**Background**
Hobbyists and schools build walking robots and arms from servos and sheet-metal brackets. A brand that sells online wants a double-shaft robot servo: a standard-size geared servo with a turning face at each end of one axis, so that a U-bracket is held on both sides. Stripped teeth, wrongly plugged leads and joints that wobble are what buyers send back. It sells in the middle of the market, so cost matters but does not rule.

**Goals**
- On 6 V: 0.88 N m at stall and 50 rpm. It must also run on 4.8 V.
- 0.29 N m held for as long as the robot stands.
- Endless turning, with the angle known over the full 360 degrees.
- At most 1.5 degrees of lost motion at the output with the motor held.
- Each turning face survives a 100 N sideways push by hand.
- At most 70 g with lead and plug, and 2 A from the supply.

**Constraints**
- 50,000 a year.
- Body at most 41 x 21 mm in plan; the cable exit may stand out 2 mm on one side.
- The U-bracket and the fixed bracket are both 48 mm inside, in sheet up to 2 mm thick. The U-bracket has 20 mm wide arms, a 10 mm centre hole and holes for 2 mm screws on a 15 mm circle. It must swing at least 110 degrees each way from straight ahead.
- The fixed bracket has three holes for 2 mm screws on each side: one 15.3 mm behind the output axis, two 27.7 mm behind it and 15.4 mm apart.
- Spare horns with the 24-tooth, 5.75 mm servo spline must fit.
- 250 mm three-core lead with a JR plug; a plug turned round must do no harm. Command pulses of 500 to 2,500 microseconds.
- Indoor use, -20 to 60 C, with dust but no water.
- The maker moulds plastics and rubber, casts, stamps, turns, mills and cuts gears, and assembles electronics. Suppliers offer sintered and metal-moulded parts, heat treatment, motors, bearings and fasteners.

**Design reasoning**

**What the joint has to carry**

A motor that just reaches 0.88 N m on paper will miss it behind real wiring, so I choose one with some margin and then make the gears survive all of it. The load case for the train is 1.04 N m at the output, together with 100 N sideways on either turning face.

The brackets fix much of the outside. They are 48 mm inside, so I put the two horn faces 47.7 mm apart and the fixed mounting faces 47.5 mm apart. The plain case is 40.5 x 20.5 x 37.5 mm. Walls of 1.2 mm leave 18.1 mm clear across it, and that width governs the gear train.

**Four meshes on three lines**

A small brushed motor runs at over 10,000 rpm, so 50 rpm needs a ratio above 200. Three equal meshes would each need about 6.2:1. With a 10-tooth pinion of module 0.3, that is a wheel 18.6 mm across its pitch circle, which is wider than the case inside. I use four: 10:52, 12:50 and 14:48 at module 0.3, then 13:41 at module 0.4. Together they give 234:1.

A separate line for every gear does not fit either. The output, centre pin and motor lie at 0, 10.8 and 20.1 mm. Another line 9.3 mm further back would carry a 15.4 mm wheel well past the rear wall. So the gears fold back: gear 1 runs low on the centre pin, gear 2 directly above the motor, and gear 3 above gear 1. Gear 2 needs a pin on the motor's own axis, so a small bridge stands over the motor pinion and carries it. The second wheel is a cup that hangs over this bridge.

The motor is 15 x 18 mm, with 13,800 rpm unloaded and 6.1 mN m at 1.8 A on 6 V. Lead, fuse, transistors and shunt add about 0.19 ohm to its 3.3 ohm, so stall current falls to 1.7 A and torque to 5.77 mN m. At an estimated 75 percent efficiency, 5.77 x 234 x 0.75 gives 1.01 N m. Free speed is 13,800 / 234 = 59 rpm. On 4.8 V the same sums give 0.81 N m and 47 rpm, less a little for friction.

**Teeth that do not strip**

At 1.04 N m the last mesh carries 1.04 / 0.0082 = 127 N on a 3.6 mm face. With a form factor near 3, that is 127 x 3 / (3.6 x 0.4), or about 265 MPa at the root. Nylon is out and brass would be near yield, so pinion and output gear are case-hardened 16MnCr5. The third wheel sees 49 N and is 42CrMo4 at 40 HRC. The second is the same steel as sold. The first carries about 4 N and is brass.

Pinions and wheels up to gear 3 are turned and hobbed separately, then pressed together on knurled spigots. The output gear combines teeth, bearing seats, spline and a flat-sided socket. Cutting all that from bar at 50,000 a year is slow, so it is metal injection moulded, tapped, hardened, and ground only on its bearing seats.

The pinions have positive profile shift and the wheels the same amount negative, which keeps standard centres. Backlash of 0.05 to 0.07 mm comes off the wheels and takes up the scatter of moulded centres. I estimate 1 to 1.3 degrees of lost motion at the horn.

Gears 1 and 3 run on a hardened 2 mm pin. The last mesh pushes it with 135 N, 6.3 mm up a 10.6 mm span: 135 x 6.3 x 4.3 / 10.6 = 345 N mm, or 440 MPa. The third wheel's load brings this to about 480 MPa, which a hardened dowel takes. Brass bushes spread the load of the pins' upper ends into the plastic cover.

**Holding the output at both ends**

A shaft through the whole servo could drive both horns, but the bracket already ties them together, and any angle error between two splines would twist it. I drive one horn and let the other idle.

The output gear runs in a 6 x 10 x 3 mm bearing above and a 5 x 9 x 3 mm bearing below. The lower one sits inside the gear, on a hollow post of the case, which saves height and gives 8.6 mm between bearing centres. A 100 N push at the drive horn's face, 6.4 mm beyond the upper bearing, puts 174 N on that bearing and 74 N on the lower. The gear mesh adds 39 N and 96 N. The post then sees 170 N at 4 mm from the deck, about 40 MPa at its root, before the notch of its sharp corner.

The drive horn is PA6-GF30, moulded 0.04 mm tight on the spline. Torque puts about 380 N on 24 teeth, each 0.3 mm high and engaged for some 2.7 mm: about 20 MPa. The idler horn is acetal and turns on a 5 mm post moulded with the bottom cover. The same push bends that post to about 34 MPa.

**Mounting faces that let the bracket swing**

The fixed bracket needs faces nearly level with the horns, so each cover has a boss 5 mm high. The fixed bracket's sheet then lies in the plane of the U-bracket's arms, so its outline limits the swing. On a square boss it would stop a 20 mm arm about 75 degrees from the rear. I slope its flanks at 55 degrees, which puts them 10.03 mm from the output axis, just outside the arm's edge. The arm now swings 125 degrees each way, if the fixed bracket keeps within the boss outline. The bosses are pocketed to keep the walls thin.

The rear case screws and two short screws above also hold the bracket. The front case screws keep the case closed while these are out. Each boss has a third, free hole for the bracket maker's own screw.

**Knowing the angle all the way round**

A potentiometer has a dead band, which rules it out for full-turn sensing. I put a magnetic angle sensor on the board, on the output axis. A moulded spindle runs from the output gear down through the hollow post and holds a 6 x 2.5 mm magnet 1.25 mm above the chip. The sensor reads the output itself, so the controller sees gear backlash too.

The board also carries the controller, regulator, H-bridge, fuse and current shunt. It allows stall current for 2 s and holds the heating mean to 0.5 A. The flat lead is soldered through the board and leaves through a grommet that the case screws squeeze. Supply is the middle pole of the plug.

**Case and assembly**

The three case parts are PA6-GF30, injection moulded, with overlapping lips. All pins, the motor and the lower bearing locate on the deck of the middle case. Crush ribs on the deck centre the top cover without play.

Gear 1 slides under the bridge, and both pins are pressed in. The case is lowered on to the motor, which a peg allows in one way round, and two screws hold it. Output gear, gear 2, gear 3, grease and top cover follow, then the boss screws and drive horn. The unit is turned over once for spindle, board, motor solder joints, grommet, bottom cover and idler horn. Horns come off with one screw each. Removing the board means unsoldering the motor, so I treat the electronics as a factory repair.

**Check against the brief**

- Torque and speed on 6 V: met by calculation at 20 C, 1.01 N m and 59 rpm. The torque holds down to 65 percent gear efficiency, which is to be tested. At 60 C the winding's resistance takes it to 0.88 N m and weaker magnets below, so the ratio must rise. Runs on 4.8 V: met by calculation.
- 0.29 N m lasting: to be tested. It takes 0.29 / (234 x 0.75) = 1.65 mN m, or 0.49 A, which leaves almost nothing below the 0.5 A limit. At 65 percent efficiency it takes 0.56 A, so the winding's heat must be worked out and the limit or motor changed.
- Endless turning and full-turn sensing: met; there is no stop and no dead band.
- Lost motion: 1 to 1.3 degrees estimated, to be tested.
- Stripped teeth: sized for stall at 20 C; the blow of a stopped horn has to be worked out from the rotor's inertia.
- Wobble: the idler horn's 0.3 mm of play lets the bracket tilt up to 0.36 degrees as the drive side gives, so its bore should be closer.
- 100 N push: not shown in the plastic posts. Their stress must be set against moist nylon at 60 C, and the case post's root needs a radius. The bearings see up to 213 N above and 170 N below, which is about their static rating, so the lower needs a stronger type: to be tested.
- Mass: estimated at about 60 g, to be weighed. Current: met at stall at 20 C, 1.7 A, but just over 2 A at -20 C. A reversal at full speed could draw about twice that for a moment, so the firmware must limit both: to be tested.
- Body: met, 40.5 x 20.5 mm, with the cable hood 1.8 mm proud.
- Brackets: met, 47.7 and 47.5 mm over the faces, and 125 degrees of swing with a fixed bracket that keeps within the boss outline. Behind a 2 mm bracket the short screws keep only 3 mm of thread, so 2x7 screws must be packed.
- Spare horns: the spline is met, 24 teeth at 5.75 mm. A hub too wide for the collar's 8.4 mm bore engages only 2.4 mm of it: to be tested.
- Lead and pulse range: to be tested with the firmware. Reversed plug: to be tested, once the current through the pulse input is calculated.
- Temperature: to be tested. Dust: lips and grommet only, no gasket, to be tested.
- Volume: moulding suits it; the machine hours for 350,000 cut gears a year are still to be worked out. Cost: not costed.

design.py (build123d, millimetres) builds the pieces and their assembly, and ends with product, the parts list, where each made piece names the folder of its shop programs. Its other words: bodies: what moves as one, the first standing still; joins: how the copies of a body hold; joints: a tree, each at 0 in the pose drawn; couples: gears, screws, belts and cables; cables: drawn only; order: each copy with the way it comes from, and how far; show: about six seconds of the product at work; beside: lies by the product; yearly: how many are made in a year; spec: the ratings, loads, sizes and flows of such a product; drives: what moves each axis; tools: tool points with their payload. Part 1 of 2:

FILE: design.py
"""Double-shaft robot servo: rated 0.88 N m at stall and 50 rpm at 6 V, metal gears, endless output.

Case pieces share one origin: z runs along the output axis from the bottom cover's face, x toward the motor.
"""

from math import acos, copysign, cos, pi, radians, sin, tan

from build123d import *


# Case
LENGTH, WIDTH, HEIGHT = 40.5, 20.5, 37.5
FRONT = -WIDTH / 2
REAR = FRONT + LENGTH
CENTRE = FRONT + LENGTH / 2
LOW_SEAM, HIGH_SEAM = 3.6, 23.3
CORNER_R, EDGE_R, SEAM_BREAK = 2, 0.5, 0.15
DRAFT = 0.5
WALL, RIB, FIT, INSIDE_R = 1.2, 0.9, 0.1, 0.3
LIP, LIP_H, REBATE = 0.85, 0.7, 1.05  # the laps that locate the three case pieces
LAP_RIB_D, LAP_CRUSH, LAP_RIB_SPAN = 1, 0.03, 26  # crush ribs centre the top cover on the deck without play
DECK, DECK_UNDER, CROSS_WALL_LOW = HIGH_SEAM + LIP_H, 22.3, 16
CEILING = HEIGHT - WALL

# Case screws
SCREW_INSET = 2.55
SCREW_FRONT, SCREW_REAR, SCREW_Y = FRONT + SCREW_INSET, REAR - SCREW_INSET, WIDTH / 2 - SCREW_INSET
FRONT_SCREWS = [(SCREW_FRONT, side * SCREW_Y) for side in (-1, 1)]
REAR_SCREWS = [(SCREW_REAR, side * SCREW_Y) for side in (-1, 1)]
SCREW_D, PILOT_D, CLEAR_D, PILLAR_R = 2, 1.65, 2.3, 2
HEAD_D, HEAD_H, HEAD_R = 3.2, 1.3, 0.9
SINK_D, SINK_DEPTH = 3.5, 1.2
FRONT_SCREW_L, REAR_SCREW_L, SHORT_SCREW_L, PILOT_Z = 32, 40, 5, 29

# Five-sided bracket bosses
BOSS_H, BOSS_INSET, BOSS_RIM = 5, 0.3, 1.3
NOSE_X, NOSE_R, FLANK_ANGLE, SHOULDER_R = 15.3, 2.5, 55, 2
BOSS_PILLAR_R, BOSS_PILLAR_SHIFT, BOSS_HOLE_DEPTH = 3, 0.4, 5.6

# Collar, idler post, dimple and hood
COLLAR_D, COLLAR_H, COLLAR_R, COLLAR_BORE = 11.8, 2.2, 1.2, 8.4
POST_D, POST_L, POST_PILOT, LAND_D, LAND_H = 5, 5.6, 2.05, 8, 0.3
PAD_D, PAD_H = 10, 0.6  # the floor is thickened behind the post
DIMPLE_X, DIMPLE_D, DIMPLE_DEPTH = 9, 2.7, 0.35
HOOD_X, HOOD_W, HOOD_SLANT = 1.3, 7.7, 2
HOOD_LOW, HOOD_HIGH, HOOD_OUT, HOOD_TIP = 3.1, 8.9, 1.8, 1.3
LUG, LUG_OUT = 1.7, 0.6
SLOT_LOW = 1.25

# Flat three-core lead, its grommet in the slot under the hood, and its plug
CORE_OD, CORE_PITCH, LEAD_Z = 1.2, 1.25, 2.45  # 26 AWG
GROMMET_T, EAR_W, EAR_T, TONGUE_W, TONGUE_TOP = WALL + FIT + LIP, 10, 0.95, 4.4, 5.2
SQUEEZE = 0.12  # the case screws take this share off the grommet's height, so that it grips the lead
PLUG_SIZE, PLUG_PITCH, PLUG_KEY = (7.9, 2.7, 14), 2.54, 0.7  # JR servo plug, for a receiver's 2.54 mm pins
PLUG_AT, LEAD_RUN_Y, LEAD_RUN_Z, LEAD_ARCH, LEAD_BEND = (31.9, 18), 3.5, 21.7, 5, 4.2

# Horns
HORN_D, HORN_T, LOBES = 19.6, 2.3, 8
SCALLOP_R, VALLEY_D, LOBE_R = 3.4, 17, 0.8
HORN_PCD, HORN_HOLE = 15, 1.6
RING_D, RING_BORE, RING_H = 9.6, 7.8, 1.1
HUB_D, SPIGOT_D, SPIGOT_L = 9.3, 8, 1.3
DRIVE_FACE, IDLER_FACE = 43, -4.7
IDLER_TURN = 4
END_PLAY, IDLER_PLAY, HUB_GAP = 0.15, 0.3, 0.5
IDLER_SCREW_D, FLANGE_D, FLANGE_T, DOME_D, DOME_H = 2.5, 6.6, 0.5, 4.3, 1.2
DRIVE_SCREW_D, DRIVE_HEAD_D, DRIVE_HEAD_H = 3, 5.6, 2.4  # ISO 7045 M3
DRIVE_SCREW_L, IDLER_SCREW_L = 8, 5

# Greased gear train, 234:1, on standard centres. Each gear is (module, teeth, profile shift, backlash)
# The backlash comes off the wheels, so that the pinions keep their tip lands.
# It takes up the scatter of the moulded centres: with the play on their pins the gears run free 0.09 too close; 0.1 too far, the contact ratio is over 1.
# With the motor held, the horn has 1 to 1.3 degrees of lost motion.
PRESSURE_ANGLE = 20
ROOT_R = 0.15  # the tooth roots of the moulded output gear
MOTOR_PINION, WHEEL_1 = (0.3, 10, 0.42, 0), (0.3, 52, -0.42, 0.07)
PINION_1, WHEEL_2 = (0.3, 12, 0.4, 0), (0.3, 50, -0.4, 0.06)
PINION_2, WHEEL_3 = (0.3, 14, 0.5, 0), (0.3, 48, -0.5, 0.05)
PINION_3, OUTPUT_GEAR = (0.4, 13, 0.4, 0), (0.4, 41, -0.4, 0.06)
PIN_X = OUTPUT_GEAR[0] * (OUTPUT_GEAR[1] + PINION_3[1]) / 2
MOTOR_X = PIN_X + WHEEL_2[0] * (WHEEL_2[1] + PINION_1[1]) / 2
PIN_D, GEAR_BORE, BUSH_BORE, CENTRE_PIN_L, REAR_PIN_L = 2, 2.03, 2.02, 18, 9
PRESS, BUSH_PRESS, SHAFT_PRESS = 0.015, 0.02, 0.03  # spigots, bushes and motor shaft are knurled as well; the knurls are drawn plain
RING_PRESS, RING_SLIP = 0.006, 0.004  # the output gear's ground bearing seats
PIN_PRESS, SEAT_PRESS, SEAT_PLAY = 0.02, 0.02, 0.02  # the moulded seats of the pins, the upper bearing and the lower bearing
GEAR_PLAY, OUTPUT_PLAY, PIN_PLAY = 0.1, 0.2, 0.4  # along the axes
BREAK, PIN_MOUTH = 0.15, 0.1
# Each pinion is (spigot diameter, spigot length, face width); its wheel is pressed on the knurled spigot
STEM_1, STEM_2, STEM_3 = (3, 1.55, 2.55), (3.5, 2.75, 2.5), (4.2, 2.05, 4.15)
FACE_0, FACE_1, FACE_2, FACE_3, OUTPUT_FACE = 1.9, 1.5, 1.7, 2, 3.6
CUP_D, CUP_BORE, CUP_H, CUP_TOP = 10, 7.8, 5.75, 2.7  # wheel 2 is a cup over the bridge
THRUST_D, THRUST_H, PIN_BOSS_D, PIN_BOSS_SHIFT = 3.6, 0.2, 4.4, 0.5
NEST_D, NEST_H, NEST_GAP, NEST_ANGLE = 1.2, 1.6, 0.2, 35
BRIDGE_D, BRIDGE_ROOM, BRIDGE_ROOF, BRIDGE_OPEN, BRIDGE_POST = 7, 2.4, 1.1, 1.1, 4.4
BUSH_D, BUSH_L, BUSH_FLANGE, BUSH_FLANGE_T, BUSH_BOSS = 4, 1.4, 4.7, 0.3, 6.4

# Output gear and its bearings (bore, outside, width)
UPPER_BEARING, LOWER_BEARING = (6, 10, 3), (5, 9, 3)
OUTPUT_Z, OUTPUT_HUB_D, OUTPUT_HUB_H, SHOULDER_D, RELIEF = 26.5, 11.4, 2.2, 6.55, 0.3
JOURNAL_D, RECESS_D = UPPER_BEARING[0] - RING_SLIP, LOWER_BEARING[1] - RING_PRESS
SPLINE_TEETH, SPLINE_D, SPLINE_ROOT, SPLINE_PRESS, HORN_WEB = 24, 5.75, 5.15, 0.04, 0.9  # 24-tooth servo spline; the horn is tight on it
CORE_D, TAP_DRILL, TAP_DEPTH, DRILL_DEPTH = 1.8, 2.5, 8, 9

# Heights of the gear stack
MOTOR_PINION_Z = DECK + THRUST_H
GEAR_1_Z = DECK + THRUST_H + GEAR_PLAY
GEAR_3_Z = GEAR_1_Z + STEM_1[1] + STEM_1[2] + GEAR_PLAY
GEAR_TOP = GEAR_3_Z + STEM_3[1] + STEM_3[2]
GEAR_2_Z = GEAR_TOP - STEM_2[1] - STEM_2[2]
BRIDGE_TOP = GEAR_2_Z - 2 * GEAR_PLAY
SEAT_Z = GEAR_TOP + GEAR_PLAY + BUSH_FLANGE_T
BUSH_FLOOR = SEAT_Z + BUSH_L + FIT
PIN_TOP = BUSH_FLOOR - PIN_PLAY
POST_SHOULDER = OUTPUT_Z - OUTPUT_PLAY
POST_TOP = POST_SHOULDER + LOWER_BEARING[2]
SPLINE_TOP = DRIVE_FACE - HORN_WEB
IDLER_SEAT = POST_L + IDLER_FACE - END_PLAY

# Motor
MOTOR_D, MOTOR_L, MOTOR_NOSE, MOTOR_NOSE_H, MOTOR_SHAFT, NOSE_PLAY = 15, 18, 5, 1.2, 1.5, 0.04
MOTOR_SCREW_D, MOTOR_SCREW_L, MOTOR_PCD, MOTOR_TAG_Y, TAG_HOLE = 1.6, 4, 11, 5, 1.7
MOTOR_KEY_D, MOTOR_KEY_H = 1.5, 1  # a peg in the third hole of its face lets it in one way round only

# Angle sensor: a magnet on a spindle from the output gear, over a chip on the board
MAGNET_D, MAGNET_H, MAGNET_CUP_D, GLUE_GAP = 6, 2.5, 8, 0.1
CHIP_H, AIR_GAP = 1.75, 1.25  # MT6701, which asks for a gap of 0.5 to 2 and 0.3 off its axis at most
SPINDLE_D, SPINDLE_FLATS, SPINDLE_KEY_L, SPINDLE_PRESS, SPINDLE_PLAY = 3, 2, 2.5, 0.08, 0.2
SLEEVE_D, SLEEVE_LOW = 5.6, 13
SPINDLE_SHOULDER = OUTPUT_Z + LOWER_BEARING[2] + RELIEF
SOCKET_TOP = SPINDLE_SHOULDER + SPINDLE_KEY_L + RELIEF

# Board: one screw draws it against three feet, two of which have pilot pins
BOARD_T, BOARD_Z, BOARD_GAP = 0.8, 3.1, 0.2
BOARD_TOP = BOARD_Z + BOARD_T
MAGNET_Z = BOARD_TOP + CHIP_H + AIR_GAP
BOARD_SCREW_AT, BOARD_HOLE = (7, 0), 2.2
FOOT_D, FOOT_X, FOOT_Y, BOARD_PIN_D, BOARD_PIN_L, BOARD_PIN_HOLE = 2.4, -6.3, 6.3, 1.2, 1.3, 1.3
LEAD_PAD_Y, LEAD_PAD_PITCH, LEAD_HOLE = -5.2, 1.8, 0.8

UP = (Align.CENTER, Align.CENTER, Align.MIN)
AXIS = [(0, 0)]
PINS = [(PIN_X, 0), (MOTOR_X, 0)]
MOTOR_SCREWS = [(MOTOR_X, side * MOTOR_PCD / 2) for side in (-1, 1)]
FEET = [(FOOT_X, 0), (PIN_X, FOOT_Y), (PIN_X, -FOOT_Y)]
BOARD_PINS = FEET[:2]
LEAD_PADS = [(HOOD_X + core * LEAD_PAD_PITCH, LEAD_PAD_Y) for core in (-1, 0, 1)]
SLOPE = tan(radians(DRAFT))


# Features that several pieces share

def round_feature(spots, d, start, end, mode=Mode.ADD, angle=DRAFT):
    """Pillars or holes, d across at the height start and narrowing toward end."""
    far = d / 2 - abs(end - start) * tan(radians(angle))
    with Locations(*[(x, y, min(start, end)) for x, y in spots]):
        if not angle:
            Cylinder(d / 2, abs(end - start), align=UP, mode=mode)
        else:
            Cone(*((d / 2, far) if end > start else (far, d / 2)), abs(end - start), align=UP, mode=mode)


def lead_in(spots, d, z, way, size=0.3):
    """A chamfer on the mouth of holes that go in from the height z, upward (1) or downward (-1)."""
    round_feature(spots, d + 2 * size, z, z + way * (size + 0.1), Mode.SUBTRACT, 45)


def peg(spots, d, start, end, tip=0.3):
    """Locating pegs that stand on the height start, with tapered tips."""
    neck = end - copysign(tip, end - start)
    round_feature(spots, d, start, neck, angle=0)
    round_feature(spots, d, neck, end, angle=30)


def drafted(plan, start, end, mode=Mode.ADD, angle=DRAFT):
    """A plan drawn out from the height start to end, narrowing on the way."""
    way = Vector(0, 0, copysign(1, end - start))
    with BuildPart(mode=Mode.PRIVATE) as body:
        extrude(Pos(0, 0, start) * plan, amount=abs(end - start), dir=way)
        draft(body.faces().sort_by(Axis.Z)[1:-1], Plane((0, 0, start), z_dir=way), angle)
    add(body.part, mode=mode)


def plate(x, y, length, width, radius=0.0):
    """A rectangular plan about x, y."""
    with BuildSketch(mode=Mode.PRIVATE) as plan:
        with Locations((x, y)):
            Rectangle(length, width)
        if radius:
            fillet(plan.vertices(), radius)
    return plan.sketch


def level(part, z):
    """The edges that lie at one height."""
    return [e for e in part.edges() if abs(e.bounding_box().min.Z - z) < 1e-3 and abs(e.bounding_box().max.Z - z) < 1e-3]


def case_plan(inset=0.0):
    return plate(CENTRE, 0, LENGTH - 2 * inset, WIDTH - 2 * inset, CORNER_R - inset)


def room_plan(more):
    """The room between the walls and the four screw pillars, less a margin."""
    r = PILLAR_R + more
    with BuildSketch(mode=Mode.PRIVATE) as plan:
        add(plate(CENTRE, 0, LENGTH - 2 * (WALL + more), WIDTH - 2 * (WALL + more)))
        for x, y in FRONT_SCREWS + REAR_SCREWS:
            add(plate(x + copysign(r, x), y + copysign(r, y), 4 * r, 4 * r, PILLAR_R + more / 2), mode=Mode.SUBTRACT)
        across, along = plan.vertices().group_by(Axis.Y), plan.vertices().group_by(Axis.X)
        fillet(across[0] + across[-1] + along[0] + along[-1], 2 * INSIDE_R)
    return plan.sketch


def hollow(plan, mouth, floor):
    """A drafted hollow with its floor rounded into the walls."""
    with BuildPart(mode=Mode.PRIVATE) as space:
        drafted(plan, mouth, floor)
        fillet(level(space, floor), INSIDE_R)
    return space.part


def boss_plan(inset=0.0):
    """The five-sided outline of a bracket boss."""
    slant = radians(FLANK_ANGLE)
    half, back = WIDTH / 2 - BOSS_INSET - inset, REAR - BOSS_INSET - inset
    nose = NOSE_X - (NOSE_R - inset) / sin(slant)
    shoulder = nose + half / tan(slant)
    with BuildSketch(mode=Mode.PRIVATE) as plan:
        Polygon((nose, 0), (shoulder, -half), (back, -half), (back, half), (shoulder, half), align=None)
        fillet(plan.vertices().group_by(Axis.X)[1], SHOULDER_R - inset)
        fillet(plan.vertices().group_by(Axis.X)[-1], CORNER_R - BOSS_INSET - inset / 2)
        fillet(plan.vertices().group_by(Axis.X)[0], NOSE_R - inset)
    return plan.sketch


def bracket_boss(cover, face, way):
    """The boss on a cover's face: a rim round a pocket, three pillars, and the free screw hole in its nose."""
    top = face + way * BOSS_H
    with BuildPart(mode=Mode.PRIVATE) as pocket:
        add(hollow(boss_plan(BOSS_RIM), top, face))
        round_feature([(NOSE_X, 0)], 2 * NOSE_R, face, top, Mode.SUBTRACT)
        round_feature([(x - BOSS_PILLAR_SHIFT, y - copysign(BOSS_PILLAR_SHIFT, y)) for x, y in REAR_SCREWS], 2 * BOSS_PILLAR_R, face, top, Mode.SUBTRACT)
    drafted(boss_plan(), face - way * EDGE_R, top)
    fillet(level(cover, top), 0.3)
    add(pocket.part, mode=Mode.SUBTRACT)
    round_feature([(NOSE_X, 0)], PILOT_D, top, face, Mode.SUBTRACT)


def tip_d(gear):
    module, teeth, shift = gear[:3]
    return module * (teeth + 2 + 2 * shift)


def cut_teeth(gear, start, end, root_r=0.0):
    """The gaps between involute teeth, with the first tooth on +x; each flank is drawn as one arc"""
    module, teeth, shift, backlash = gear
    pitch, tip, angle = module * teeth / 2, tip_d(gear) / 2, radians(PRESSURE_ANGLE)
    root, base = tip - 2.25 * module, pitch * cos(angle)
    involute = lambda r: tan(acos(min(base / r, 1))) - acos(min(base / r, 1))
    half_gap = lambda r: (module * (pi / 2 - 2 * shift * tan(angle)) + backlash) / (2 * pitch) + involute(r) - involute(pitch)
    at = lambda r, side: (r * cos(half_gap(r)), side * r * sin(half_gap(r)))
    foot, mouth = max(root, base), tip + 0.1 * module
    with BuildSketch(mode=Mode.PRIVATE) as gap:
        with BuildLine():
            Line(at(root, -1), at(root, 1))
            for side in (-1, 1):
                if foot > root:
                    Line(at(root, side), at(foot, side))
                ThreePointArc(at(foot, side), at((foot + mouth) / 2, side), at(mouth, side))
                Line(at(mouth, side), (tip + module, 0))
        make_face()
        if root_r:
            fillet(gap.vertices().group_by(Axis.X)[0], root_r)
    gaps = [Pos(0, 0, start) * spot * gap.face() for spot in PolarLocations(0, teeth, 180 / teeth)]
    extrude(gaps, amount=end - start, dir=(0, 0, 1), mode=Mode.SUBTRACT)


def spline_plan(less=0.0):
    """The 24-tooth servo spline."""
    step = 360 / SPLINE_TEETH
    corners = [(SPLINE_ROOT, -0.42), (SPLINE_D, -0.1), (SPLINE_D, 0.1), (SPLINE_ROOT, 0.42)]
    return Face(Wire.make_polygon([Vector((d - less) / 2, 0).rotate(Axis.Z, (k + part) * step) for k in range(SPLINE_TEETH) for d, part in corners]))


def flats_plan(d, across):
    """A round section with two flats."""
    with BuildSketch(mode=Mode.PRIVATE) as plan:
        Circle(d / 2)
        Rectangle(2 * d, across, mode=Mode.INTERSECT)
    return plan.sketch


def turned(*corners):
    """A round body from its corners, each (diameter, height)."""
    revolve(Face(Wire.make_polygon([(d / 2, 0, z) for d, z in corners])), Axis.Z)


# Case

def make_top_cover():
    collar_top = HEIGHT + COLLAR_H
    with BuildPart() as cover:
        drafted(case_plan(), HIGH_SEAM, HEIGHT)
        fillet(level(cover, HEIGHT), EDGE_R)
        chamfer(level(cover, HIGH_SEAM), SEAM_BREAK)
        round_feature(AXIS, COLLAR_D, HEIGHT, collar_top)
        fillet(level(cover, collar_top), COLLAR_R)
        bracket_boss(cover, HEIGHT, 1)  # pocketed like the lower one
        round_feature(REAR_SCREWS, PILOT_D, HEIGHT + BOSS_H, HEIGHT + BOSS_H - BOSS_HOLE_DEPTH, Mode.SUBTRACT)
        # Gear chamber, with a rebate for the deck
        add(hollow(room_plan(0), HIGH_SEAM, CEILING), mode=Mode.SUBTRACT)
        drafted(case_plan(REBATE), HIGH_SEAM, DECK, Mode.SUBTRACT)
        # Stepped holes for the case screws, which keep the core pins stiff
        round_feature(FRONT_SCREWS + REAR_SCREWS, CLEAR_D, DECK, PILOT_Z, Mode.SUBTRACT)
        round_feature(FRONT_SCREWS, PILOT_D, PILOT_Z, CEILING, Mode.SUBTRACT)
        round_feature(REAR_SCREWS, PILOT_D, PILOT_Z, HEIGHT + BOSS_H - BOSS_HOLE_DEPTH, Mode.SUBTRACT)
        lead_in(FRONT_SCREWS + REAR_SCREWS, PILOT_D, PILOT_Z, 1, 0.2)
        # Seat of the upper bearing
        seat = UPPER_BEARING[1] - SEAT_PRESS
        round_feature(AXIS, seat + 2 * WALL, CEILING, SEAT_Z)
        round_feature(AXIS, seat, SEAT_Z, SEAT_Z + UPPER_BEARING[2], Mode.SUBTRACT, 0)
        lead_in(AXIS, seat, SEAT_Z, 1)
        round_feature(AXIS, COLLAR_BORE, collar_top, SEAT_Z, Mode.SUBTRACT)
        # Seats of the pin bushes
        round_feature(PINS, BUSH_BOSS, CEILING, SEAT_Z)
        round_feature(PINS, BUSH_D - BUSH_PRESS, SEAT_Z, BUSH_FLOOR, Mode.SUBTRACT, 0)
        lead_in(PINS, BUSH_D - BUSH_PRESS, SEAT_Z, 1, 0.2)
    return cover.part


def hood_body():
    """The cable hood on the case's side."""
    left, right, back = HOOD_X - HOOD_W / 2, HOOD_X + HOOD_W / 2, -WIDTH / 2 + WALL / 2
    with BuildPart(mode=Mode.PRIVATE) as hood:
        for z, slant, out in ((HOOD_LOW, 0, HOOD_OUT), (HOOD_HIGH, HOOD_SLANT, HOOD_TIP)):
            front, lean = -WIDTH / 2 - out, (z - HOOD_LOW) * 2 * SLOPE
            with BuildSketch(Plane.XY.offset(z)):
                Polygon((left + slant, front), (right - lean, front), (right - lean, back), (left + slant, back), align=None)
        loft(ruled=True)
        fillet(hood.faces().sort_by(Axis.Y)[0].edges().sort_by(Axis.Z)[1:], 0.6)
    return hood.part


def tongue_plan(more=0.0):
    """The pocket behind the hood, in which the grommet's tongue stands."""
    return plate(HOOD_X, -WIDTH / 2 + WALL, TONGUE_W + 2 * (FIT + more), 2 * (WALL + BOARD_GAP + more))


def make_middle_case():
    rib_inset, over_lip = REBATE - LAP_CRUSH + LAP_RIB_D / 2, LOW_SEAM + LIP_H + BOARD_GAP
    lap_ribs = [(FRONT + rib_inset, 0), (REAR - rib_inset, 0)]
    lap_ribs += [(CENTRE + end * LAP_RIB_SPAN / 2, side * (WIDTH / 2 - rib_inset)) for end in (-1, 1) for side in (-1, 1)]
    with BuildPart() as case:
        drafted(case_plan(), LOW_SEAM, HIGH_SEAM)
        chamfer(level(case, HIGH_SEAM), SEAM_BREAK)
        drafted(case_plan(REBATE + FIT), HIGH_SEAM, DECK)
        chamfer(level(case, DECK), 0.2)
        peg(lap_ribs, LAP_RIB_D, HIGH_SEAM, DECK)
        # Cable hood and the lug beside it; its lip hangs over the bottom cover's slot
        add(hood_body())
        drafted(plate(HOOD_X + HOOD_W / 2 + LUG / 2 - 0.3, -WIDTH / 2, LUG + 0.6, 2 * LUG_OUT), HOOD_HIGH - LUG, HOOD_HIGH - 0.1, angle=2)
        drafted(tongue_plan(), HOOD_LOW, TONGUE_TOP, Mode.SUBTRACT)
        drafted(case_plan(-FIT), HOOD_LOW, LOW_SEAM, Mode.SUBTRACT)
        # Motor room and screw holes
        add(hollow(room_plan(0), LOW_SEAM, DECK_UNDER), mode=Mode.SUBTRACT)
        half_way = (LOW_SEAM + DECK) / 2
        for start in (LOW_SEAM, DECK):
            round_feature(FRONT_SCREWS + REAR_SCREWS, CLEAR_D, start, half_way, Mode.SUBTRACT)
        # Cross wall, and the board's three feet, each tied to its wall by a rib
        drafted(plate(PIN_X, 0, WALL, 2 * FOOT_Y), DECK_UNDER, CROSS_WALL_LOW)
        round_feature(FEET, FOOT_D + 2 * (DECK_UNDER - BOARD_TOP) * SLOPE, DECK_UNDER, BOARD_TOP)
        peg(BOARD_PINS, BOARD_PIN_D, BOARD_TOP, BOARD_TOP - BOARD_PIN_L)
        drafted(plate((FRONT + FOOT_X) / 2, 0, FOOT_X - FRONT - WALL, WALL), DECK_UNDER, over_lip)
        for side in (-1, 1):
            drafted(plate(PIN_X, side * (WIDTH / 2 + FOOT_Y) / 2, WALL, WIDTH / 2 - FOOT_Y - WALL), DECK_UNDER, over_lip)
        # Sleeve that steadies the spindle, and the boss of the board's screw, on a web along the middle
        round_feature(AXIS, SLEEVE_D, DECK_UNDER, SLEEVE_LOW)
        round_feature([BOARD_SCREW_AT], 2 * PILLAR_R + 2 * (DECK_UNDER - BOARD_TOP) * SLOPE, DECK_UNDER, BOARD_TOP)
        drafted(plate((FOOT_X + PIN_X) / 2, 0, PIN_X - FOOT_X, RIB + FIT), DECK_UNDER, CROSS_WALL_LOW)
        round_feature([BOARD_SCREW_AT], PILOT_D, BOARD_TOP, BOARD_TOP + BOSS_HOLE_DEPTH, Mode.SUBTRACT)
        lead_in([BOARD_SCREW_AT], PILOT_D, BOARD_TOP, 1, 0.2)
        # Hollow post for the lower bearing; its shoulder is flatted to clear wheel 1
        post = LOWER_BEARING[0] - SEAT_PLAY
        round_feature(AXIS, post + 1, DECK, POST_SHOULDER)
        drafted(plate(post / 2 + 1.1, 0, 2, post), POST_SHOULDER, DECK, Mode.SUBTRACT)
        round_feature(AXIS, post, POST_SHOULDER, POST_TOP, angle=0)
        chamfer(level(case, POST_TOP), 0.25)
        round_feature(AXIS, spindle_d(SLEEVE_LOW) + SPINDLE_PLAY, SLEEVE_LOW, POST_TOP, Mode.SUBTRACT)
        lead_in(AXIS, spindle_d(SLEEVE_LOW) + SPINDLE_PLAY, SLEEVE_LOW, 1)
        # Seat of the centre pin, whose boss stands back from the motor; the screw's boss beside it is cored from the deck
        round_feature(PINS[:1], THRUST_D, DECK, DECK + THRUST_H)
        round_feature([(PIN_X - PIN_BOSS_SHIFT, 0)], PIN_BOSS_D, DECK_UNDER, PIN_TOP - CENTRE_PIN_L - RIB)
        round_feature(PINS[:1], PIN_D - PIN_PRESS, DECK + THRUST_H, PIN_TOP - CENTRE_PIN_L, Mode.SUBTRACT, 0)
        lead_in(PINS[:1], PIN_D - PIN_PRESS, DECK + THRUST_H, -1, BREAK)
        round_feature([BOARD_SCREW_AT], CLEAR_D, DECK, BOARD_TOP + BOSS_HOLE_DEPTH + WALL, Mode.SUBTRACT)
        # Two pegs stop wheel 1 over that seat as it is slid in under the bridge
        reach, spread = tip_d(WHEEL_1) / 2 + NEST_GAP + NEST_D / 2, radians(NEST_ANGLE)
        peg([(PIN_X + side * reach * sin(spread), reach * cos(spread)) for side in (-1, 1)], NEST_D, DECK, DECK + NEST_H)
        # Bridge over the motor pinion, open toward wheel 1, with the seat of the rear pin
        roof = DECK + BRIDGE_ROOM
        round_feature(PINS[1:], BRIDGE_D, DECK, roof + BRIDGE_ROOF)
        drafted(plate(MOTOR_X - BRIDGE_OPEN - 2, 0, 4, BRIDGE_D + 1), roof + BRIDGE_ROOF, DECK, Mode.SUBTRACT)
        round_feature(PINS[1:], MOTOR_NOSE + NOSE_PLAY, DECK_UNDER, roof, Mode.SUBTRACT)
        lead_in(PINS[1:], MOTOR_NOSE + NOSE_PLAY, DECK_UNDER, 1)
        round_feature(PINS[1:], BRIDGE_POST, roof, BRIDGE_TOP)
        round_feature(PINS[1:], PIN_D - PIN_PRESS, BRIDGE_TOP, PIN_TOP - REAR_PIN_L, Mode.SUBTRACT, 0)
        lead_in(PINS[1:], PIN_D - PIN_PRESS, BRIDGE_TOP, -1, PIN_MOUTH)
        # The motor's screw holes and the peg that clocks it
        round_feature(MOTOR_SCREWS, MOTOR_SCREW_D + 0.2, DECK, DECK_UNDER, Mode.SUBTRACT)
        peg([(MOTOR_X + MOTOR_PCD / 2, 0)], MOTOR_KEY_D - FIT, DECK_UNDER, DECK_UNDER - MOTOR_KEY_H)
    return case.part


def slot_plan():
    return plate(HOOD_X, -WIDTH / 2, HOOD_W, 4 * WALL)


def make_bottom_cover():
    lip_top = LOW_SEAM + LIP_H
    with BuildPart() as cover:
        drafted(case_plan(), LOW_SEAM, 0)
        fillet(level(cover, 0), EDGE_R)
        chamfer(level(cover, LOW_SEAM), SEAM_BREAK)
        bracket_boss(cover, 0, -1)
        # Lip and inside
        drafted(room_plan(FIT), LOW_SEAM, lip_top)
        chamfer(level(cover, lip_top), 0.2)
        add(hollow(room_plan(FIT + LIP), lip_top, WALL), mode=Mode.SUBTRACT)
        # Slot under the hood for the grommet, whose ears bear on the wall behind it
        drafted(slot_plan(), lip_top, SLOT_LOW, Mode.SUBTRACT)
        drafted(plate(HOOD_X, -WIDTH / 2 + GROMMET_T - EAR_T + 1, EAR_W + 4 * FIT, 2), lip_top, WALL, Mode.SUBTRACT)
        # Idler post with its backing pad, thrust land and chamfered root
        round_feature(AXIS, PAD_D, WALL, WALL + PAD_H, angle=60)
        round_feature(AXIS, POST_D + 2 * INSIDE_R, -LAND_H, -LAND_H - INSIDE_R - FIT, angle=45)
        round_feature(AXIS, LAND_D, 0, -LAND_H)
        round_feature(AXIS, POST_D, -LAND_H, -POST_L)
        chamfer(level(cover, -POST_L), 0.3)
        round_feature(AXIS, POST_PILOT, -POST_L, 0.2, Mode.SUBTRACT)
        # Case screws: sunk at the front, on the boss at the rear
        round_feature(FRONT_SCREWS, SINK_D, 0, SINK_DEPTH, Mode.SUBTRACT)
        round_feature(FRONT_SCREWS, CLEAR_D - FIT, SINK_DEPTH, LOW_SEAM, Mode.SUBTRACT)
        round_feature(REAR_SCREWS, CLEAR_D, LOW_SEAM, -BOSS_H, Mode.SUBTRACT)
        ball = (DIMPLE_D ** 2 / 4 + DIMPLE_DEPTH ** 2) / (2 * DIMPLE_DEPTH)
        with Locations(Location((DIMPLE_X, 0, DIMPLE_DEPTH - ball), (90, 0, 0))):
            Sphere(ball, mode=Mode.SUBTRACT)
    return cover.part


def make_grommet():
    """z = 0 is its inner face, and y = 0 its sole; it is drawn as moulded, before the case squeezes it"""
    shoulder, top = ((z - SLOT_LOW) / (1 - SQUEEZE) for z in (LOW_SEAM, TONGUE_TOP))
    with BuildPart() as grommet:
        with BuildSketch():
            Rectangle(HOOD_W, shoulder, align=(Align.CENTER, Align.MIN))
            Rectangle(TONGUE_W, top, align=(Align.CENTER, Align.MIN))
            chamfer(vertices().group_by(Axis.Y)[0] + vertices().group_by(Axis.Y)[-1], 0.3)
        extrude(amount=GROMMET_T)
        with BuildSketch():
            Rectangle(EAR_W, LOW_SEAM - SLOT_LOW, align=(Align.CENTER, Align.MIN))
            chamfer(vertices().group_by(Axis.Y)[0], 0.3)
        extrude(amount=EAR_T)
        with BuildSketch(), Locations((0, LEAD_Z - SLOT_LOW)):
            SlotCenterToCenter(2 * CORE_PITCH, CORE_OD)
        extrude(amount=GROMMET_T, mode=Mode.SUBTRACT)
    return grommet.part


# Horns: z = 0 is the disc's outer face

def horn_disc(hub_l, seat):
    """The lobed disc with its bracket holes, the ring round the screw, and the hub."""
    with BuildSketch(mode=Mode.PRIVATE) as plan:
        Circle(HORN_D / 2)
        with PolarLocations(VALLEY_D / 2 + SCALLOP_R, LOBES, 180 / LOBES):
            Circle(SCALLOP_R, mode=Mode.SUBTRACT)
        fillet([v for v in plan.vertices() if abs(v.Y) > 0.01], LOBE_R)
    drafted(plan.sketch, 0, -HORN_T)
    round_feature([(p.position.X, p.position.Y) for p in PolarLocations(HORN_PCD / 2, LOBES)], HORN_HOLE, -HORN_T, 0, Mode.SUBTRACT)
    round_feature(AXIS, RING_D, 0, RING_H, angle=2)
    round_feature(AXIS, RING_BORE, RING_H, seat, Mode.SUBTRACT, 2)
    round_feature(AXIS, HUB_D, -HORN_T, -hub_l, angle=1)


def make_drive_horn():
    hub_l = DRIVE_FACE - HEIGHT - COLLAR_H - HUB_GAP
    spigot_end = -hub_l - SPIGOT_L
    with BuildPart() as horn:
        horn_disc(hub_l, 0)  # its outer face is like the idler's
        # Splined socket, which reaches into the collar
        round_feature(AXIS, SPIGOT_D, -hub_l, spigot_end, angle=1)
        extrude(Pos(0, 0, -HORN_WEB) * spline_plan(SPLINE_PRESS), amount=-spigot_end - HORN_WEB, dir=(0, 0, -1), mode=Mode.SUBTRACT)
        lead_in(AXIS, SPLINE_ROOT, spigot_end, 1, 0.45)
        round_feature(AXIS, DRIVE_SCREW_D + 0.2, -HORN_WEB, 0, Mode.SUBTRACT)
    return horn.part


def make_idler_horn():
    hub_l = -IDLER_FACE - LAND_H - END_PLAY
    with BuildPart() as horn:
        horn_disc(hub_l, IDLER_SEAT)
        # Running bore
        round_feature(AXIS, POST_D + IDLER_PLAY, -hub_l, RING_H, Mode.SUBTRACT)
        lead_in(AXIS, POST_D + IDLER_PLAY, -hub_l, 1)
    return horn.part


# Gears

def rim(gear, start, end):
    """The corners of a gear blank's rim, chamfered so that the teeth slide into mesh."""
    d = tip_d(gear)
    return [(d - 2 * BREAK, start), (d, start + BREAK), (d, end - BREAK), (d - 2 * BREAK, end)]


def bore(d, start, end, mouth=BREAK):
    round_feature(AXIS, d, start, end, Mode.SUBTRACT, 0)
    lead_in(AXIS, d, start, 1, mouth)
    lead_in(AXIS, d, end, -1, mouth)


def wheel(gear, face, bore_d, mouth=BREAK):
    with BuildPart() as part:
        turned((0, 0), *rim(gear, 0, face), (0, face))
        bore(bore_d, 0, face, mouth)
        cut_teeth(gear, 0, face)
    return part.part


def pinion_outline(gear, stem):
    """The spigot stands on z = 0, with the teeth above it."""
    d, length, face = stem[0] + PRESS, stem[1], stem[2]
    return [(d - 2 * BREAK, 0), (d, BREAK), (d, length), *rim(gear, length, length + face)]


def pinion(gear, stem):
    top = stem[1] + stem[2]
    with BuildPart() as part:
        turned((0, 0), *pinion_outline(gear, stem), (0, top))
        bore(GEAR_BORE, 0, top, PIN_MOUTH)
        cut_teeth(gear, stem[1], top)
    return part.part


def make_motor_pinion():
    return wheel(MOTOR_PINION, FACE_0, MOTOR_SHAFT, PIN_MOUTH)


def make_first_wheel():
    return wheel(WHEEL_1, FACE_1, STEM_1[0])


def cup_outline():
    return [*rim(WHEEL_2, 0, FACE_2), (CUP_D, FACE_2), (CUP_D, CUP_H - 0.5), (CUP_D - 1, CUP_H)]


def make_second_wheel():
    with BuildPart() as part:
        turned((0, 0), *cup_outline(), (0, CUP_H))
        round_feature(AXIS, CUP_BORE, 0, CUP_H - CUP_TOP, Mode.SUBTRACT, 0)
        round_feature(AXIS, STEM_2[0], 0, CUP_H, Mode.SUBTRACT, 0)
        lead_in(AXIS, STEM_2[0], CUP_H, -1, BREAK)
        cut_teeth(WHEEL_2, 0, FACE_2)
    return part.part


def make_third_wheel():
    return wheel(WHEEL_3, FACE_3, STEM_3[0])


def make_first_pinion():
    return pinion(PINION_1, STEM_1)


def make_second_pinion():
    return pinion(PINION_2, STEM_2)


def make_third_pinion():
    return pinion(PINION_3, STEM_3)


def output_gear(stock=0.0):
    """Hub, wheel, journal and spline in one; stock is left on both bearing seats for grinding."""
    recess, seat, journal = LOWER_BEARING[2], RECESS_D - 2 * stock, JOURNAL_D + 2 * stock
    wheel_top, shoulder = OUTPUT_HUB_H + OUTPUT_FACE, SEAT_Z - OUTPUT_Z
    neck, top = shoulder + UPPER_BEARING[2] + RELIEF, SPLINE_TOP - OUTPUT_Z
    with BuildPart() as gear:
        round_feature(AXIS, OUTPUT_HUB_D, OUTPUT_HUB_H, 0)
        round_feature(AXIS, tip_d(OUTPUT_GEAR), OUTPUT_HUB_H, wheel_top, angle=0)
        cut_teeth(OUTPUT_GEAR, OUTPUT_HUB_H, wheel_top, ROOT_R)
        round_feature(AXIS, SHOULDER_D, wheel_top, shoulder)
        turned((0, shoulder), (journal, shoulder), (journal, neck - RELIEF), (SPLINE_D + FIT, neck), (0, neck))
        extrude(Pos(0, 0, neck) * spline_plan(), amount=top - neck, dir=(0, 0, 1))
        with BuildSketch(Plane.XZ):
            Polygon((SPLINE_D / 2 - 0.4, top), (SPLINE_D / 2 + 0.1, top), (SPLINE_D / 2 + 0.1, top - 0.5), align=None)
        revolve(axis=Axis.Z, mode=Mode.SUBTRACT)
        # Recess for the lower bearing, relieved over its inner ring
        round_feature(AXIS, seat, 0, recess, Mode.SUBTRACT, 0)
        lead_in(AXIS, seat, 0, 1)
        round_feature(AXIS, LOWER_BEARING[1] - 1.2, recess, recess + RELIEF, Mode.SUBTRACT)
        # Flat-sided socket for the magnet spindle, and the M3 hole for the horn screw
        socket_top = SOCKET_TOP - OUTPUT_Z
        socket = flats_plan(SPINDLE_D - SPINDLE_PRESS, SPINDLE_FLATS - SPINDLE_PRESS)
        extrude(Pos(0, 0, recess) * socket, amount=socket_top - recess, dir=(0, 0, 1), mode=Mode.SUBTRACT)
        round_feature(AXIS, CORE_D, socket_top, shoulder, Mode.SUBTRACT)
        if not stock:
            round_feature(AXIS, TAP_DRILL, top, top - DRILL_DEPTH, Mode.SUBTRACT, 0)
            round_feature(AXIS, DRIVE_SCREW_D, top, top - TAP_DEPTH, Mode.SUBTRACT, 0)
    return gear.part


def make_output_gear():
    return output_gear()


def spindle_d(z):
    """The spindle's shank grows by its draft from the shoulder downward."""
    return SPINDLE_D + 2 * (SPINDLE_SHOULDER - z) * SLOPE


def make_magnet_spindle():
    """z = 0 is the magnet's face. Its flatted end is pressed into the output gear up to the shoulder"""
    cup, shoulder = MAGNET_H + WALL, SPINDLE_SHOULDER - MAGNET_Z
    with BuildPart() as spindle:
        round_feature(AXIS, MAGNET_CUP_D, 0, cup)
        fillet(level(spindle, cup), EDGE_R)
        round_feature(AXIS, spindle_d(MAGNET_Z + cup), cup, shoulder)
        fillet([e for e in level(spindle, cup) if e.radius < SPINDLE_D], EDGE_R)
        extrude(Pos(0, 0, shoulder) * flats_plan(SPINDLE_D, SPINDLE_FLATS), amount=SPINDLE_KEY_L, dir=(0, 0, 1))
        chamfer(level(spindle, shoulder + SPINDLE_KEY_L), 0.3)
        round_feature(AXIS, MAGNET_D + GLUE_GAP, 0, MAGNET_H, Mode.SUBTRACT)
        lead_in(AXIS, MAGNET_D + GLUE_GAP, 0, 1, 0.2)
    return spindle.part


def bush_outline():
    top = BUSH_FLANGE_T + BUSH_L
    return [(BUSH_FLANGE, 0), (BUSH_FLANGE, BUSH_FLANGE_T), (BUSH_D, BUSH_FLANGE_T), (BUSH_D, top - BREAK), (BUSH_D - 2 * BREAK, top)]


def make_pin_bush():
    top = BUSH_FLANGE_T + BUSH_L
    with BuildPart() as bush:
        turned((0, 0), *bush_outline(), (0, top))
        bore(BUSH_BORE, 0, top, PIN_MOUTH)
    return bush.part


# Control board

def board_plan():
    with BuildSketch(mode=Mode.PRIVATE) as plan:
        add(room_plan(FIT + LIP + BOARD_GAP))
        with Locations((MOTOR_X, 0)):
            Circle(MOTOR_NOSE / 2 + BOARD_GAP, mode=Mode.SUBTRACT)
    return plan.sketch


def make_control_board():
    with BuildPart() as board:
        extrude(board_plan(), amount=BOARD_T, dir=(0, 0, 1))
        round_feature([(MOTOR_X, side * MOTOR_TAG_Y) for side in (-1, 1)], TAG_HOLE, 0, BOARD_T, Mode.SUBTRACT, 0)
        round_feature(LEAD_PADS, LEAD_HOLE, 0, BOARD_T, Mode.SUBTRACT, 0)
        round_feature([BOARD_SCREW_AT], BOARD_HOLE, 0, BOARD_T, Mode.SUBTRACT, 0)
        round_feature(BOARD_PINS, BOARD_PIN_HOLE, 0, BOARD_T, Mode.SUBTRACT, 0)
    return board.part


# Bought parts

def make_motor_can():
    """z = 0 is the mounting face"""
    end, under = -MOTOR_L, BOARD_TOP + BOARD_GAP - DECK_UNDER
    with BuildPart() as can:
        turned((0, MOTOR_NOSE_H), (MOTOR_NOSE - 0.4, MOTOR_NOSE_H), (MOTOR_NOSE, MOTOR_NOSE_H - 0.2), (MOTOR_NOSE, 0), (MOTOR_D - 1, 0), (MOTOR_D, -0.5),
               (MOTOR_D, end + 0.5), (MOTOR_D - 1, end), (MOTOR_NOSE, end), (MOTOR_NOSE, end - 1.2), (0, end - 1.2))
        round_feature(AXIS, 11, -3.2, end + 1.5, Mode.SUBTRACT, 0)
        round_feature(AXIS, MOTOR_SHAFT + 0.04, MOTOR_NOSE_H, end - 0.5, Mode.SUBTRACT, 0)
        round_feature([(0, side * MOTOR_PCD / 2) for side in (-1, 1)], MOTOR_SCREW_D, 0, -2.8, Mode.SUBTRACT, 0)
        round_feature([(MOTOR_PCD / 2, 0)], MOTOR_KEY_D, 0, -1.5, Mode.SUBTRACT, 0)
        tags = [(0, side * MOTOR_TAG_Y) for side in (-1, 1)]
        round_feature(tags, 2.6, end, under, angle=0)
        with Locations(*[(x, y, under - 1.8) for x, y in tags]):
            Box(1.4, 0.3, 1.8, align=UP)
    return can.part


def make_motor_rotor():
    """Three-pole armature, commutator, and shaft with a knurled end"""
    seat = MOTOR_PINION_Z - DECK_UNDER
    with BuildPart() as rotor:
        round_feature(AXIS, 10.4, -4.5, -12.5, angle=0)
        with Locations((0, 0, -8.5)), PolarLocations(4.6, 3):
            Box(2, 1.2, 8, mode=Mode.SUBTRACT)
        round_feature(AXIS, 3, -3.3, -MOTOR_L + 1.6, angle=0)
        round_feature(AXIS, MOTOR_SHAFT, -MOTOR_L - 0.4, seat, angle=0)
        round_feature(AXIS, MOTOR_SHAFT + SHAFT_PRESS, seat, seat + FACE_0, angle=0)
    return rotor.part


def make_magnet():
    """Magnetised across its diameter"""
    with BuildPart() as magnet:
        Cylinder(MAGNET_D / 2, MAGNET_H, align=UP)
        chamfer(magnet.edges().filter_by(GeomType.CIRCLE), BREAK)
    return magnet.part


def make_inner_ring(size):
    inside, outside, width = size
    with BuildPart() as ring:
        turned((inside, 0), (inside + 1.2, 0), (inside + 1.2, width), (inside, width))
        chamfer([e for e in ring.edges().filter_by(GeomType.CIRCLE) if e.radius < inside / 2 + 0.1], 0.1)
    return ring.part


def make_outer_ring(size):
    """Balls, cage and both shields are drawn as one with it"""
    inside, outside, width = size
    with BuildPart() as ring:
        turned((outside, 0), (outside, width), (outside - 1.1, width), (outside - 1.1, width - 0.2), (inside + 1.26, width - 0.2),
               (inside + 1.26, 0.2), (outside - 1.1, 0.2), (outside - 1.1, 0))
        chamfer([e for e in ring.edges().filter_by(GeomType.CIRCLE) if e.radius > outside / 2 - 0.1], 0.1)
    return ring.part


def make_pin(length):
    with BuildPart() as pin:
        Cylinder(PIN_D / 2, length, align=UP)
        chamfer(pin.edges().filter_by(GeomType.CIRCLE), BREAK)
    return pin.part


def make_screw(d, length, head_d=HEAD_D, head_h=HEAD_H, flange_d=0.0):
    """A domed cross-recess screw, with a washer head if it has a flange."""
    base = FLANGE_T if flange_d else 0
    top = base + head_h
    with BuildPart() as screw:
        round_feature(AXIS, head_d, 0, top, angle=0)
        fillet(level(screw, top), HEAD_R)
        if flange_d:
            turned((0, 0), (flange_d, 0), (flange_d, base - 0.15), (flange_d - 0.3, base), (0, base))
        turned((0, 0), (d, 0), (d, 0.3 - length), (d - 0.6, -length), (0, -length))
        for turn in (0, 90):
            with BuildSketch(Plane.XZ.rotated((0, 0, turn))):
                Polygon((-0.34 * head_d, top), (-0.1 * head_d, top - 0.8 * head_h), (0.1 * head_d, top - 0.8 * head_h), (0.34 * head_d, top), align=None)
            extrude(amount=0.08 * head_d, both=True, mode=Mode.SUBTRACT)
    return screw.part


def make_lead_plug():
    """The cores enter at z = 0. Two chamfers key it, and each contact has a window for its lance"""
    width, thick, length = PLUG_SIZE
    with BuildPart() as plug:
        with BuildSketch():
            Rectangle(width, thick)
            chamfer(vertices().group_by(Axis.Y)[0], PLUG_KEY)
        extrude(amount=length)
        with GridLocations(PLUG_PITCH, 1, 3, 1):
            Box(1.5, 1.5, 2, align=UP, mode=Mode.SUBTRACT)
            with Locations((0, 0, length - 6)):
                Box(0.8, 0.8, 6, align=UP, mode=Mode.SUBTRACT)
            with Locations((0, thick / 2, length - 7)):
                Box(1.4, 0.6, 3, align=UP, mode=Mode.SUBTRACT)
    return plug.part



def place(x=0.0, y=0.0, z=0.0, turn=0.0, flip=False):
    return Pos(0, 0, WIDTH / 2) * Rot(-90, 0, 0) * Pos(x, y, z) * Rot(0, 0, turn) * Rot(180 * flip, 0, 0)


def point(x=0.0, y=0.0, z=0.0):
    return [x, z, WIDTH / 2 - y]


def half_tooth(gear):
    return 180 / gear[1]

if __name__ == "__main__":
    bush = make_pin_bush()
    front_screw, rear_screw, short_screw = (make_screw(SCREW_D, length) for length in (FRONT_SCREW_L, REAR_SCREW_L, SHORT_SCREW_L))
    motor_screw = make_screw(MOTOR_SCREW_D, MOTOR_SCREW_L)
    assembly = Compound(children=[
        place() * make_middle_case(),  # Middle case-1
        place() * make_top_cover(),  # Top cover-1
        place() * make_bottom_cover(),  # Bottom cover-1
        place(z=DRIVE_FACE) * make_drive_horn(),  # Drive horn-1
        place(z=IDLER_FACE, turn=-IDLER_TURN, flip=True) * make_idler_horn(),  # Idler horn-1
        place(z=OUTPUT_Z) * make_output_gear(),  # Output gear-1
        place(PIN_X, 0, GEAR_TOP, flip=True) * make_third_pinion(),  # Third pinion-1
        place(PIN_X, 0, GEAR_TOP - STEM_3[1]) * make_third_wheel(),  # Third wheel-1
        place(MOTOR_X, 0, GEAR_2_Z, half_tooth(PINION_2)) * make_second_pinion(),  # Second pinion-1
        place(MOTOR_X, 0, GEAR_2_Z + STEM_2[1] - CUP_H, half_tooth(WHEEL_2)) * make_second_wheel(),  # Second wheel-1
        place(PIN_X, 0, GEAR_1_Z) * make_first_pinion(),  # First pinion-1
        place(PIN_X, 0, GEAR_1_Z + STEM_1[1] - FACE_1) * make_first_wheel(),  # First wheel-1
        place(MOTOR_X, 0, MOTOR_PINION_Z, half_tooth(MOTOR_PINION)) * make_motor_pinion(),  # Motor pinion-1
        place(PIN_X, 0, PIN_TOP - CENTRE_PIN_L) * make_pin(CENTRE_PIN_L),  # Centre pin-1
        place(MOTOR_X, 0, PIN_TOP - REAR_PIN_L) * make_pin(REAR_PIN_L),  # Rear pin-1
        *[place(x, y, SEAT_Z - BUSH_FLANGE_T) * bush for x, y in PINS],  # Pin bush
        place(z=SEAT_Z) * make_inner_ring(UPPER_BEARING),  # Upper bearing inner ring-1
        place(z=SEAT_Z) * make_outer_ring(UPPER_BEARING),  # Upper bearing outer ring-1
        place(z=OUTPUT_Z) * make_inner_ring(LOWER_BEARING),  # Lower bearing inner ring-1
        place(z=OUTPUT_Z) * make_outer_ring(LOWER_BEARING),  # Lower bearing outer ring-1
        place(MOTOR_X, 0, DECK_UNDER) * make_motor_can(),  # Motor can-1
        place(MOTOR_X, 0, DECK_UNDER) * make_motor_rotor(),  # Motor rotor-1
        place(z=MAGNET_Z) * make_magnet_spindle(),  # Magnet spindle-1
        place(z=MAGNET_Z) * make_magnet(),  # Sensor magnet-1
        place(z=BOARD_Z) * make_control_board(),  # Control board-1
        place(HOOD_X, GROMMET_T - WIDTH / 2, SLOT_LOW) * Rot(90, 0, 0) * make_grommet(),  # Grommet-1
        Pos(*PLUG_AT, PLUG_SIZE[0] / 2) * Rot(-90, 0, 0) * Rot(0, 0, -90) * make_lead_plug(),  # Lead plug-1
        *[place(x, y, SINK_DEPTH, 20, flip=True) * front_screw for x, y in FRONT_SCREWS],  # Front case screw
        *[place(x, y, -BOSS_H, 20, flip=True) * rear_screw for x, y in REAR_SCREWS],  # Rear case screw
        *[place(x, y, HEIGHT + BOSS_H) * short_screw for x, y in REAR_SCREWS],  # Boss screw
        *[place(x, y, DECK) * motor_screw for x, y in MOTOR_SCREWS],  # Motor screw
        place(*BOARD_SCREW_AT, BOARD_Z, flip=True) * short_screw,  # Board screw-1
        place(z=DRIVE_FACE) * make_screw(DRIVE_SCREW_D, DRIVE_SCREW_L, DRIVE_HEAD_D, DRIVE_HEAD_H),  # Drive horn screw-1
        place(z=-POST_L, flip=True) * make_screw(IDLER_SCREW_D, IDLER_SCREW_L, DOME_D, DOME_H, FLANGE_D),  # Idler screw-1
    ])


def made(folder, material, finish, **more):
    return {"folder": folder, "material": material, "finish": finish, **more}


def bought(name, material, finish, **more):
    return {"bought": name, "material": material, "finish": finish, **more}


def screw(name, d, length, pitch):
    """A negative pitch forms its own thread."""
    return bought(name, "steel", "nickel steel", threads=[{"male": True, "d": d, "pitch": pitch, "from": [0, 0, 0], "to": [0, 0, -length]}])


def hinge(name, x, z):
    return {"name": name, "type": "hinge", "on": "case", "moves": name, "at": point(x, 0, z), "axis": OUT}


def mesh(follows, drive, pinion_gear, wheel_gear, between):
    return {"follows": follows, "drive": drive, "ratio": -wheel_gear[1] / pinion_gear[1], "between": between}


def put(copies, way, travel):
    return {"put": copies, "from": way, "travel": travel}


def lead_core(core):
    """One core of the lead, from its pad under the board, through the grommet and over the rear of the case, to the plug."""
    x, y = HOOD_X + core * CORE_PITCH, LEAD_RUN_Y - core * CORE_PITCH
    return {"d": CORE_OD, "finish": "black plastic", "through": [
        ["case", point(*LEAD_PADS[core + 1], LEAD_Z), RISE],
        ["case", point(x, GROMMET_T - WIDTH / 2, LEAD_Z), RISE],
        ["case", point(x, -WIDTH / 2 - HOOD_OUT, LEAD_Z), RISE],
        ["case", [x + LEAD_ARCH, y, WIDTH + HOOD_OUT + LEAD_ARCH], REARWARD],
        ["case", [PLUG_AT[0] - LEAD_BEND, y, LEAD_RUN_Z], REARWARD],
        ["case", [PLUG_AT[0], y, LEAD_RUN_Z - LEAD_BEND], FALL],
        ["case", [*PLUG_AT, PLUG_SIZE[0] / 2 - core * PLUG_PITCH], OUT]]}


OUT, BACK, RISE, FALL, REARWARD = [0, 1, 0], [0, -1, 0], [0, 0, 1], [0, 0, -1], [1, 0, 0]
MOTOR = "brushed DC motor 15 x 18, 6 V, 13800 rpm, stall 6.1 mN m at 1.8 A, knurled shaft, keyed face"
UPPER, LOWER = "ball bearing MR106ZZ 6x10x3", "ball bearing MR95ZZ 5x9x3"
PINION_STEEL, WHEEL_STEEL, FREE_STEEL = "case-hardening steel 16MnCr5", "alloy steel 42CrMo4", "free-cutting steel 11SMnPb30"

product = {
    "name": "Double-shaft robot servo",
    "yearly": 50000,
    "pieces": {
        "Middle case": made("middle_case", "PA6-GF30", "black plastic"),
        "Top cover": made("top_cover", "PA6-GF30", "black plastic"),
        "Bottom cover": made("bottom_cover", "PA6-GF30", "black plastic"),
        "Drive horn": made("drive_horn", "PA6-GF30", "black plastic"),
        "Idler horn": made("idler_horn", "acetal (POM)", "black plastic"),
        "Output gear": made("output_gear", PINION_STEEL, "steel",
                            threads=[{"male": False, "d": DRIVE_SCREW_D, "pitch": 0.5, "from": [0, 0, SPLINE_TOP - OUTPUT_Z], "to": [0, 0, SPLINE_TOP - OUTPUT_Z - TAP_DEPTH]}]),
        "Third pinion": made("third_pinion", PINION_STEEL, "steel"),
        "Second pinion": made("second_pinion", PINION_STEEL, "steel"),
        "First pinion": made("first_pinion", PINION_STEEL, "steel"),
        "Third wheel": made("third_wheel", WHEEL_STEEL, "steel"),
        "Second wheel": made("second_wheel", WHEEL_STEEL, "steel"),
        "First wheel": made("first_wheel", "brass C360", "brass"),
        "Motor pinion": made("motor_pinion", FREE_STEEL, "steel"),
        "Pin bush": made("pin_bush", "brass C360", "brass"),
        "Magnet spindle": made("magnet_spindle", "PA6-GF30", "black plastic"),
        "Grommet": made("grommet", "TPE", "black rubber"),
        "Control board": made("control_board", "FR4", "black plastic"),  # its finish is black solder mask
        "Centre pin": bought("hardened and ground dowel pin ISO 8734 2x18", "bearing steel 100Cr6", "steel"),
        "Rear pin": bought("hardened and ground dowel pin 2x9", "bearing steel 100Cr6", "steel"),
        "Upper bearing inner ring": bought(UPPER, "bearing steel 100Cr6", "steel", grams=0.25),
        "Upper bearing outer ring": bought(UPPER, "bearing steel 100Cr6", "steel", grams=0.45),
        "Lower bearing inner ring": bought(LOWER, "bearing steel 100Cr6", "steel", grams=0.2),
        "Lower bearing outer ring": bought(LOWER, "bearing steel 100Cr6", "steel", grams=0.4),
        "Motor can": bought(MOTOR, "steel", "zinc steel", grams=11,
                            threads=[{"male": False, "d": MOTOR_SCREW_D, "pitch": 0.35, "from": [0, y, 0], "to": [0, y, -2.8]} for x, y in MOTOR_SCREWS]),
        "Motor rotor": bought(MOTOR, "steel", "copper", grams=4),
        "Sensor magnet": bought("diametrically magnetised disc magnet 6x2.5, N35H", "neodymium", "nickel steel", grams=0.5),
        "Lead plug": bought("JR servo plug, 3 poles at 2.54 mm, 3 A, on a flat lead 3 x 26 AWG, 250 long", "PBT-GF30", "black plastic", grams=2.5),
        "Front case screw": screw("thread-forming screw 2x32, small pan head", SCREW_D, FRONT_SCREW_L, -0.6),
        "Rear case screw": screw("thread-forming screw 2x40, small pan head", SCREW_D, REAR_SCREW_L, -0.6),
        "Boss screw": screw("thread-forming screw 2x5, small pan head", SCREW_D, SHORT_SCREW_L, -0.6),
        "Board screw": screw("thread-forming screw 2x5, small pan head", SCREW_D, SHORT_SCREW_L, -0.6),
        "Idler screw": screw("thread-forming screw 2.5x5, washer head", IDLER_SCREW_D, IDLER_SCREW_L, -0.8),
        "Drive horn screw": {"bought": "ISO7045 M3x8 with locking patch", "finish": "blackened steel"},
        "Motor screw": {"bought": "ISO7045 M1.6x4 with locking patch"},
    },
    "bodies": {
        "case": ["Middle case-1"],
        # The upper inner ring is a push fit, and turns with its journal by friction alone
        "output": ["Output gear-1", "Drive horn-1", "Drive horn screw-1", "Upper bearing inner ring-1", "Lower bearing outer ring-1",
                   "Magnet spindle-1", "Sensor magnet-1"],
        "third gear": ["Third pinion-1", "Third wheel-1"],
        "second gear": ["Second pinion-1", "Second wheel-1"],
        "first gear": ["First pinion-1", "First wheel-1"],
        "rotor": ["Motor rotor-1", "Motor pinion-1"],
        "idler": ["Idler horn-1"],
    },
    "joins": [
        ["Third wheel-1", "Third pinion-1", "press"],
        ["Second wheel-1", "Second pinion-1", "press"],
        ["First wheel-1", "First pinion-1", "press"],
        ["Motor pinion-1", "Motor rotor-1", "press"],
        ["Pin bush-1", "Top cover-1", "press"],
        ["Pin bush-2", "Top cover-1", "press"],
        ["Lower bearing outer ring-1", "Output gear-1", "press"],
        ["Upper bearing outer ring-1", "Top cover-1", "press"],
        ["Centre pin-1", "Middle case-1", "press"],
        ["Rear pin-1", "Middle case-1", "press"],
        ["Drive horn-1", "Output gear-1", "press"],
        ["Magnet spindle-1", "Output gear-1", "press"],
        ["Sensor magnet-1", "Magnet spindle-1", "glue"],
        ["Motor can-1", "Control board-1", "solder"],
    ],
    "joints": [
        hinge("output", 0, SEAT_Z),
        hinge("third gear", PIN_X, GEAR_3_Z),
        hinge("second gear", MOTOR_X, GEAR_2_Z),
        hinge("first gear", PIN_X, GEAR_1_Z),
        hinge("rotor", MOTOR_X, DECK_UNDER),
        hinge("idler", 0, IDLER_FACE + HORN_T),
    ],
    "couples": [
        mesh("third gear", "output", PINION_3, OUTPUT_GEAR, ["Third pinion-1", "Output gear-1"]),
        mesh("second gear", "third gear", PINION_2, WHEEL_3, ["Second pinion-1", "Third wheel-1"]),
        mesh("first gear", "second gear", PINION_1, WHEEL_2, ["First pinion-1", "Second wheel-1"]),
        mesh("rotor", "first gear", MOTOR_PINION, WHEEL_1, ["Motor pinion-1", "First wheel-1"]),
    ],
    # Through 234:1 at 0.75 efficiency, and behind 0.19 ohm of lead, fuse, bridge and shunt,
    # the motor gives 0.81 N m at stall and 46 rpm on 4.8 V, and 1.01 N m and 59 rpm on 6 V.
    "drives": [{"joint": "output", "by": ["Motor can-1", "Motor rotor-1"], "rated": 0.29, "peak": 0.88, "speed": 300, "brake": False}],
    "tools": [{"on": "Drive horn-1", "at": point(HORN_PCD / 2, 0, DRIVE_FACE), "payload_kg": 3.9}],
    # Supply: 4.8 to 6 V, 1.7 A at stall, from the host through the lead and a 3 A fuse to the H-bridge; a diode clamps the rail.
    # Lead: pulse, supply, ground, with the supply in the middle, so that a plug turned round does no harm.
    # Its cores are soldered through the board and gripped by the grommet. It is 250 long and drawn shorter
    # Logic: 3.3 V, 20 mA, from the board's regulator to the controller and the angle sensor.
    # Motor: both tags are soldered into the board, on the outputs of the bridge (four transistors of 4 A or more), which also brakes it.
    # Angle sensor: on the board, under the magnet; the controller reads the whole turn over I2C, and its zero is stored at the final test.
    # Overload: the controller reads the motor's current at a shunt, allows stall current for 2 s, and holds its heating mean to 0.5 A.
    # Stop: the host cuts the supply. The controller stops the motor when the pulses cease.
    # A pulse of 500 to 2500 us sets the angle, 0 to 360 degrees, or in the continuous mode the speed.
    # What the controller does is in its firmware, which is only described here
    "cables": [lead_core(core) for core in (-1, 0, 1)],
    "beside": ["Lead plug-1"],
